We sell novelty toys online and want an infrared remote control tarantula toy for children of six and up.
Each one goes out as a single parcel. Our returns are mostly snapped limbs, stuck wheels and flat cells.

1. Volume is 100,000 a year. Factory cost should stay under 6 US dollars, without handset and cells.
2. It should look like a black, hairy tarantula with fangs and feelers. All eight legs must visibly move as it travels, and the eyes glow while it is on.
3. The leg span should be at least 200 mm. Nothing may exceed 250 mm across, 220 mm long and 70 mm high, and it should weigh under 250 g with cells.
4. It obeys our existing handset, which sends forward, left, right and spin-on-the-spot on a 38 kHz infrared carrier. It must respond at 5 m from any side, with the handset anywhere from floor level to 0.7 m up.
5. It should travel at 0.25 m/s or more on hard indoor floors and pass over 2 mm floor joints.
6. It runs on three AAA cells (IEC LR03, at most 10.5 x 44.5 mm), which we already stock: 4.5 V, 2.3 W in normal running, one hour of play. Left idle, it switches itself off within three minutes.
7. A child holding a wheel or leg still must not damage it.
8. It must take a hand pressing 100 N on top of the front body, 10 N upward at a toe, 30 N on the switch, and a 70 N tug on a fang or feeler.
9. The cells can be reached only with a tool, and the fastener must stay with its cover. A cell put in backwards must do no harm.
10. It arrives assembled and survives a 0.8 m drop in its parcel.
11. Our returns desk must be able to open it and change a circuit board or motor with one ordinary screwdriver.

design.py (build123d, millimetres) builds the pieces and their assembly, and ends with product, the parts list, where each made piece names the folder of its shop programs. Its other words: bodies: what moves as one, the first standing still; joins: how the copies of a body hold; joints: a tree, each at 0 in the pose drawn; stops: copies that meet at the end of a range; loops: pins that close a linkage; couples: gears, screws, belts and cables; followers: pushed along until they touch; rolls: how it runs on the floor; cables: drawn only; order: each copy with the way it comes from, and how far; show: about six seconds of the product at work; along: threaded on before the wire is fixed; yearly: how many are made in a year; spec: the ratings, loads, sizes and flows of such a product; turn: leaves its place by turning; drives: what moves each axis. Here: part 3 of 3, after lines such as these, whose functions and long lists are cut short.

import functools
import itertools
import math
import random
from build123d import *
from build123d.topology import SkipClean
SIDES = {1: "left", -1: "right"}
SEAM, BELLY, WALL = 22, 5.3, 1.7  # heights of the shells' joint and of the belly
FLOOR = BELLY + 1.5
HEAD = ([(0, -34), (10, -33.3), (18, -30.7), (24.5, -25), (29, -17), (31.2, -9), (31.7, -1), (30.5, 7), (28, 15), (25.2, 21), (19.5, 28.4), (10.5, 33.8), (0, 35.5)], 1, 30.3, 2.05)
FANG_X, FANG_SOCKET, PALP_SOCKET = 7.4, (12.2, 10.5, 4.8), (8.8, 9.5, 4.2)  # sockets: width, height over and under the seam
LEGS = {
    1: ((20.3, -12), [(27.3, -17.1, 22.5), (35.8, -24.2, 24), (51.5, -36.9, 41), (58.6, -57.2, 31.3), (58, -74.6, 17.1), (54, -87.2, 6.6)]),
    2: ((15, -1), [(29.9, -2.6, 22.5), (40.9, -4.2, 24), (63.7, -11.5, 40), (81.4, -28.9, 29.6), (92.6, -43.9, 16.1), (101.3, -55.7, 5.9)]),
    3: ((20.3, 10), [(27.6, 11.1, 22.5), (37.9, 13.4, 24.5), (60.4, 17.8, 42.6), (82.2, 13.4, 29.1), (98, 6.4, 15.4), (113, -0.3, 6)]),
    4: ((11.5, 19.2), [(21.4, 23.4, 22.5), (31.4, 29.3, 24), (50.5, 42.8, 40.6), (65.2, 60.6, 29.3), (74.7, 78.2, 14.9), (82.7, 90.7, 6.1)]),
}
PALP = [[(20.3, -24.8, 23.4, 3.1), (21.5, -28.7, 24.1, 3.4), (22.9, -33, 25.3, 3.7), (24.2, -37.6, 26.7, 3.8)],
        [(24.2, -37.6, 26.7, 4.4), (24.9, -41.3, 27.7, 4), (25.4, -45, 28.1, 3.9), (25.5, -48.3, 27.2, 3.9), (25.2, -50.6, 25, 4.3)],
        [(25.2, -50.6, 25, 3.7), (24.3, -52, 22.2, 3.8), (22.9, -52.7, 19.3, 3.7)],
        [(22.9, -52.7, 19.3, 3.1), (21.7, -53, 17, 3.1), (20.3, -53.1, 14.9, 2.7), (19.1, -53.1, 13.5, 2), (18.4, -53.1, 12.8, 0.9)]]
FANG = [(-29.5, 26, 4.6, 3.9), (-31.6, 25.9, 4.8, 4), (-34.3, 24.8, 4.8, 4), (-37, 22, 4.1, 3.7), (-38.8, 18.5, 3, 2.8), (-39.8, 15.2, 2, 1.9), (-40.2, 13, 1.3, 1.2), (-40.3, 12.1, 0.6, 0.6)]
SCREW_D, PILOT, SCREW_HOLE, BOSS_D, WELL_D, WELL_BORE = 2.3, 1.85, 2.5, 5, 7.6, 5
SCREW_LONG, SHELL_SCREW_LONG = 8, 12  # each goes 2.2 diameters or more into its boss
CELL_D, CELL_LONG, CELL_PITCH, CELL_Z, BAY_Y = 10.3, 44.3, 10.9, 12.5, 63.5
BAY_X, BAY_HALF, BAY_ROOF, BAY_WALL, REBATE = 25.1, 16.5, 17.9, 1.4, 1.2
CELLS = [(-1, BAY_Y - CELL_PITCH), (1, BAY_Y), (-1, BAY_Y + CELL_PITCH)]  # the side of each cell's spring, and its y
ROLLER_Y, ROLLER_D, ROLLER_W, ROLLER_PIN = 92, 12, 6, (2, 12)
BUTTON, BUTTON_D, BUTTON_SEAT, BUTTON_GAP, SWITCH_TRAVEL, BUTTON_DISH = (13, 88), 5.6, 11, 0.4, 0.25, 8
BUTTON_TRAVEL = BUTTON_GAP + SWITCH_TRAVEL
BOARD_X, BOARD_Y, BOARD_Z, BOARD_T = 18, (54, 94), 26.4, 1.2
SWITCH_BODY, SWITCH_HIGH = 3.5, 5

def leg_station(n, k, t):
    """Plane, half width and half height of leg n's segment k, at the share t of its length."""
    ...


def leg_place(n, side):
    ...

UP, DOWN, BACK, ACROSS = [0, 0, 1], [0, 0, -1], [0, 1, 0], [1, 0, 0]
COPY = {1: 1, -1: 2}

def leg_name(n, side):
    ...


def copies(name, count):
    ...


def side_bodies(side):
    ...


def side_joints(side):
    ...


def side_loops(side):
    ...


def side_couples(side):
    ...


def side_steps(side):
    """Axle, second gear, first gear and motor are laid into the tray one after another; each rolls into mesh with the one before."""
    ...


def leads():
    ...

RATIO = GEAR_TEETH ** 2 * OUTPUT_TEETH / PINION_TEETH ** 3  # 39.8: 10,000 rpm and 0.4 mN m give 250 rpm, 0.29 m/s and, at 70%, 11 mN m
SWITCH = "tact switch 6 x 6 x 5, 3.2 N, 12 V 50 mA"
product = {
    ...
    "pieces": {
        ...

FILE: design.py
        "Eye LED": {"bought": "4 mm red LED, diffused clear lens, 2 V 20 mA", "finish": "#9a9698 plastic", "material": "epoxy", "grams": 0.2},
        "Infrared receiver": {"bought": "38 kHz infrared receiver VS1838B, 5 V 1 mA", "finish": "black plastic", "material": "epoxy", "grams": 0.5},
        "Tact switch": {"bought": SWITCH, "finish": "black plastic", "material": "PA6", "grams": 0.2},
        "Switch plunger": {"bought": SWITCH, "finish": "black plastic", "material": "PA6", "grams": 0.05},
        "Two-way header": {"bought": "JST B2B-PH-K header, 2 A", "finish": "white plastic", "material": "PA6", "grams": 0.2},
        "Three-way header": {"bought": "JST B3B-PH-K header, 2 A", "finish": "white plastic", "material": "PA6", "grams": 0.25},
        "Two-way plug": {"bought": "JST PHR-2 plug, 2 A", "finish": "white plastic", "material": "PA6", "grams": 0.2},
        "Three-way plug": {"bought": "JST PHR-3 plug, 2 A", "finish": "white plastic", "material": "PA6", "grams": 0.25},
        "Cell": {"bought": "CELL AAA", "grams": 11.5},
        "First gear pin": {"bought": "ISO2338 1.5x8"}, "Second gear pin": {"bought": "ISO2338 1.5x10"}, "Roller pin": {"bought": "ISO2338 2x12"}, "Fang pin": {"bought": "ISO2338 2x24"},
        **{f"{use} screw": {"bought": f"TAPPING {SCREW_D}x{SHELL_SCREW_LONG}"} for use in ("Shell", "Door")},
        **{f"{use} screw": {"bought": f"TAPPING {SCREW_D}x{SCREW_LONG}"} for use in ("Gearbox", "Mounting", "Retainer", "Cap", "Board")},
        "Keeper washer": {"bought": "nylon retaining washer 2.3 x 4.5 x 0.5", "finish": "white plastic", "material": "PA6", "grams": 0.01},
    },
    "bodies": {"body": ["Chassis-1"], **side_bodies(1), **side_bodies(-1), "tail roller": ["Tail roller-1"], "button": ["Button-1"], "plunger": ["Switch plunger-1"]},
    "joins": [
        *([f"{a}-{k}", f"{b}-{k}", "press"] for k in (1, 2) for a, b in (("Output gear", "Axle"), ("Wheel", "Axle"), ("Tyre", "Wheel"), ("Motor pinion", "Motor shaft"))),
        *([copy, "Upper shell-1", "glue"] for copy in (*copies("Eye LED", 2), "Window-1")), ["Infrared receiver-1", "Window-1", "glue"],
        *([copy, "Chassis-1", "press"] for copy in (*copies("End contact", 2), *copies("Bridge contact", 2))),
        ["Contact spring-1", "Bridge contact-1", "solder"], ["Contact spring-2", "Bridge contact-2", "solder"], ["Contact spring-3", "End contact-2", "solder"],
        *([copy, "Fang pin-1", "press"] for copy in copies("Fang", 2)), ["Keeper washer-1", "Door screw-1", "press"],
        *([copy, "Main board-1", "solder"] for copy in (*copies("Two-way header", 3), *copies("Three-way header", 2), "Tact switch-1")),
        # The plugs are held by their contacts' friction and a detent, which are drawn as a tight shroud
        *([f"{ways}-way plug-{k}", f"{ways}-way header-{k}", "press"] for ways, count in (("Two", 3), ("Three", 2)) for k in range(1, count + 1)),
    ],
    "joints": [*side_joints(1), *side_joints(-1),
               {"name": "tail roller", "type": "hinge", "on": "body", "moves": "tail roller", "at": [0, ROLLER_Y, ROLLER_D / 2], "axis": ACROSS},
               {"name": "button", "type": "slide", "on": "body", "moves": "button", "at": [*BUTTON, BUTTON_SEAT], "axis": UP, "range": [0, BUTTON_TRAVEL]},
               {"name": "plunger", "type": "slide", "on": "body", "moves": "plunger", "at": [*BUTTON, BOARD_Z - SWITCH_BODY], "axis": UP, "range": [0, SWITCH_TRAVEL]}],
    "followers": [{"joint": "plunger", "between": ["Switch plunger-1", "Button-1"], "toward": -1}],
    "stops": [{"joint": "button", "at": 0, "between": ["Button-1", "Chassis-1"]}, {"joint": "button", "at": BUTTON_TRAVEL, "between": ["Button-1", "Switch plunger-1"]}],
    "loops": [*side_loops(1), *side_loops(-1)],
    "couples": [*side_couples(1), *side_couples(-1)],
    "drives": [{"joint": f"{name} wheel", "by": [f"Motor-{COPY[side]}", f"Motor shaft-{COPY[side]}"], "rated": 0.011, "peak": 0.035, "speed": round(10000 * 6 / RATIO, -1), "brake": False} for side, name in SIDES.items()],
    "rolls": {"along": [0, -1, 0], "wheels": [["left wheel", "Tyre-1"], ["right wheel", "Tyre-2"], ["tail roller", "Tail roller-1"]]},
    "cables": leads(),
    "order": [
        {"put": ["Chassis-1"]},
        # Motors, end contacts, eyes and receiver come with their leads and plugs on
        {"put": ["End contact-1"], "from": UP, "travel": 22},
        *(step for k, plate in enumerate(("Bridge contact-1", "Bridge contact-2", "End contact-2")) for step in (
            {"group": f"contact {k + 1}", "steps": [{"put": [plate]}, {"put": [f"Contact spring-{k + 1}"], "from": [-CELLS[k][0], 0, 0], "travel": 5}]},
            {"put": [f"@contact {k + 1}"], "from": UP, "travel": 22})),
        {"group": "roller", "steps": [{"put": ["Roller pin-1"]}, {"put": ["Tail roller-1"], "from": ACROSS, "travel": 10}]},
        {"put": ["@roller"], "from": UP, "travel": 25},
        {"put": ["Roller cap-1"], "from": UP, "travel": 20},
        {"put": copies("Cap screw", 2), "from": UP, "travel": 15},
        {"put": ["Button-1"], "from": UP, "travel": 25},
        {"group": "gearbox", "steps": [{"put": ["Gearbox tray-1"]}, *side_steps(1), *side_steps(-1),
                                       {"put": ["Gearbox cover-1"], "from": UP, "travel": 20}, {"put": copies("Gearbox screw", 2), "from": UP, "travel": 15}]},
        {"put": ["@gearbox"], "from": UP, "travel": 30},
        {"put": copies("Mounting screw", 2), "from": DOWN, "travel": 15},
        {"put": ["Left slide bar-1", "Right slide bar-1"], "from": UP, "travel": 25},
        {"put": [leg_name(n, side) + "-1" for side in SIDES for n in LEGS], "from": UP, "travel": 30},
        *({"put": [f"{name.title()} retainer-1"], "from": UP, "travel": 20} for name in SIDES.values()),
        {"put": copies("Retainer screw", 6), "from": UP, "travel": 15},
        {"group": "board", "steps": [{"put": ["Main board-1"]}, {"put": [*copies("Two-way header", 3), *copies("Three-way header", 2)], "from": UP, "travel": 8},
                                     {"put": ["Tact switch-1", "Switch plunger-1"], "from": DOWN, "travel": 8}]},
        {"put": ["@board"], "from": UP, "travel": 20},
        {"put": copies("Board screw", 2), "from": UP, "travel": 15},
        # The eyes' and the receiver's plugs go in while the fitted upper shell lies beside the chassis
        {"put": [*copies("Two-way plug", 3), *copies("Three-way plug", 2)], "from": UP, "travel": 10},
        {"group": "fangs", "steps": [{"put": ["Fang pin-1"]}, *({"put": [f"Fang-{COPY[side]}"], "from": [side, 0, 0], "travel": 12} for side in SIDES)]},
        {"put": ["@fangs"], "from": UP, "travel": 25},
        {"put": ["Left palp-1", "Right palp-1"], "from": UP, "travel": 25},
        {"group": "back", "steps": [{"put": ["Upper shell-1"]}, {"put": copies("Eye LED", 2), "from": BACK, "travel": 10},
                                    {"put": ["Window-1"], "from": DOWN, "travel": 40}, {"put": ["Infrared receiver-1"], "from": DOWN, "travel": 36}]},
        {"put": ["@back"], "from": UP, "travel": 35},
        {"put": copies("Shell screw", 6), "from": DOWN, "travel": 30},
        {"put": copies("Cell", 3), "from": DOWN, "travel": 16},
        {"put": ["Keeper washer-1"], "from": DOWN, "travel": 12},
        {"put": ["Battery door-1"], "turn": {"at": [0, BAY_Y - BAY_HALF - REBATE + 0.2, FLOOR], "axis": ACROSS, "angle": -7}, "path": [[0, 2.4, -0.3], [0, 0, -10]]},
        {"put": ["Door screw-1"], "from": DOWN, "travel": 16},
    ],
    "show": [{"move": {"button": BUTTON_TRAVEL}, "seconds": 0.3}, {"move": {"button": 0}, "seconds": 0.2}, {"light": True, "seconds": 0.4},
             {"move": {"roll": 280}, "seconds": 3, "steady": True}, {"move": {"roll": 420}, "seconds": 2}],
    "spec": {"size": [226, None, 60], "grams": 205, "volts": 4.5, "watts": 2.3, "run_hours": 1,
             "loads": [{"on": "Upper shell-1", "newtons": 100, "way": DOWN, "at": [0, HEAD[1], SEAM + HEAD[2]]}, {"on": "Left leg three-1", "newtons": 10, "way": UP, "at": list((leg_place(3, 1) * Pos(leg_station(3, 4, 1)[0].origin)).position)},
                       {"joint": "button", "newtons": 30}, {"on": "Fang-1", "newtons": 70, "way": [0, -1, 0], "at": [FANG_X, *FANG[1][:2]]},
                       {"on": "Left palp-1", "newtons": 70, "way": [0.26, -0.93, 0.26], "at": list(PALP[0][2][:3])}]},
}
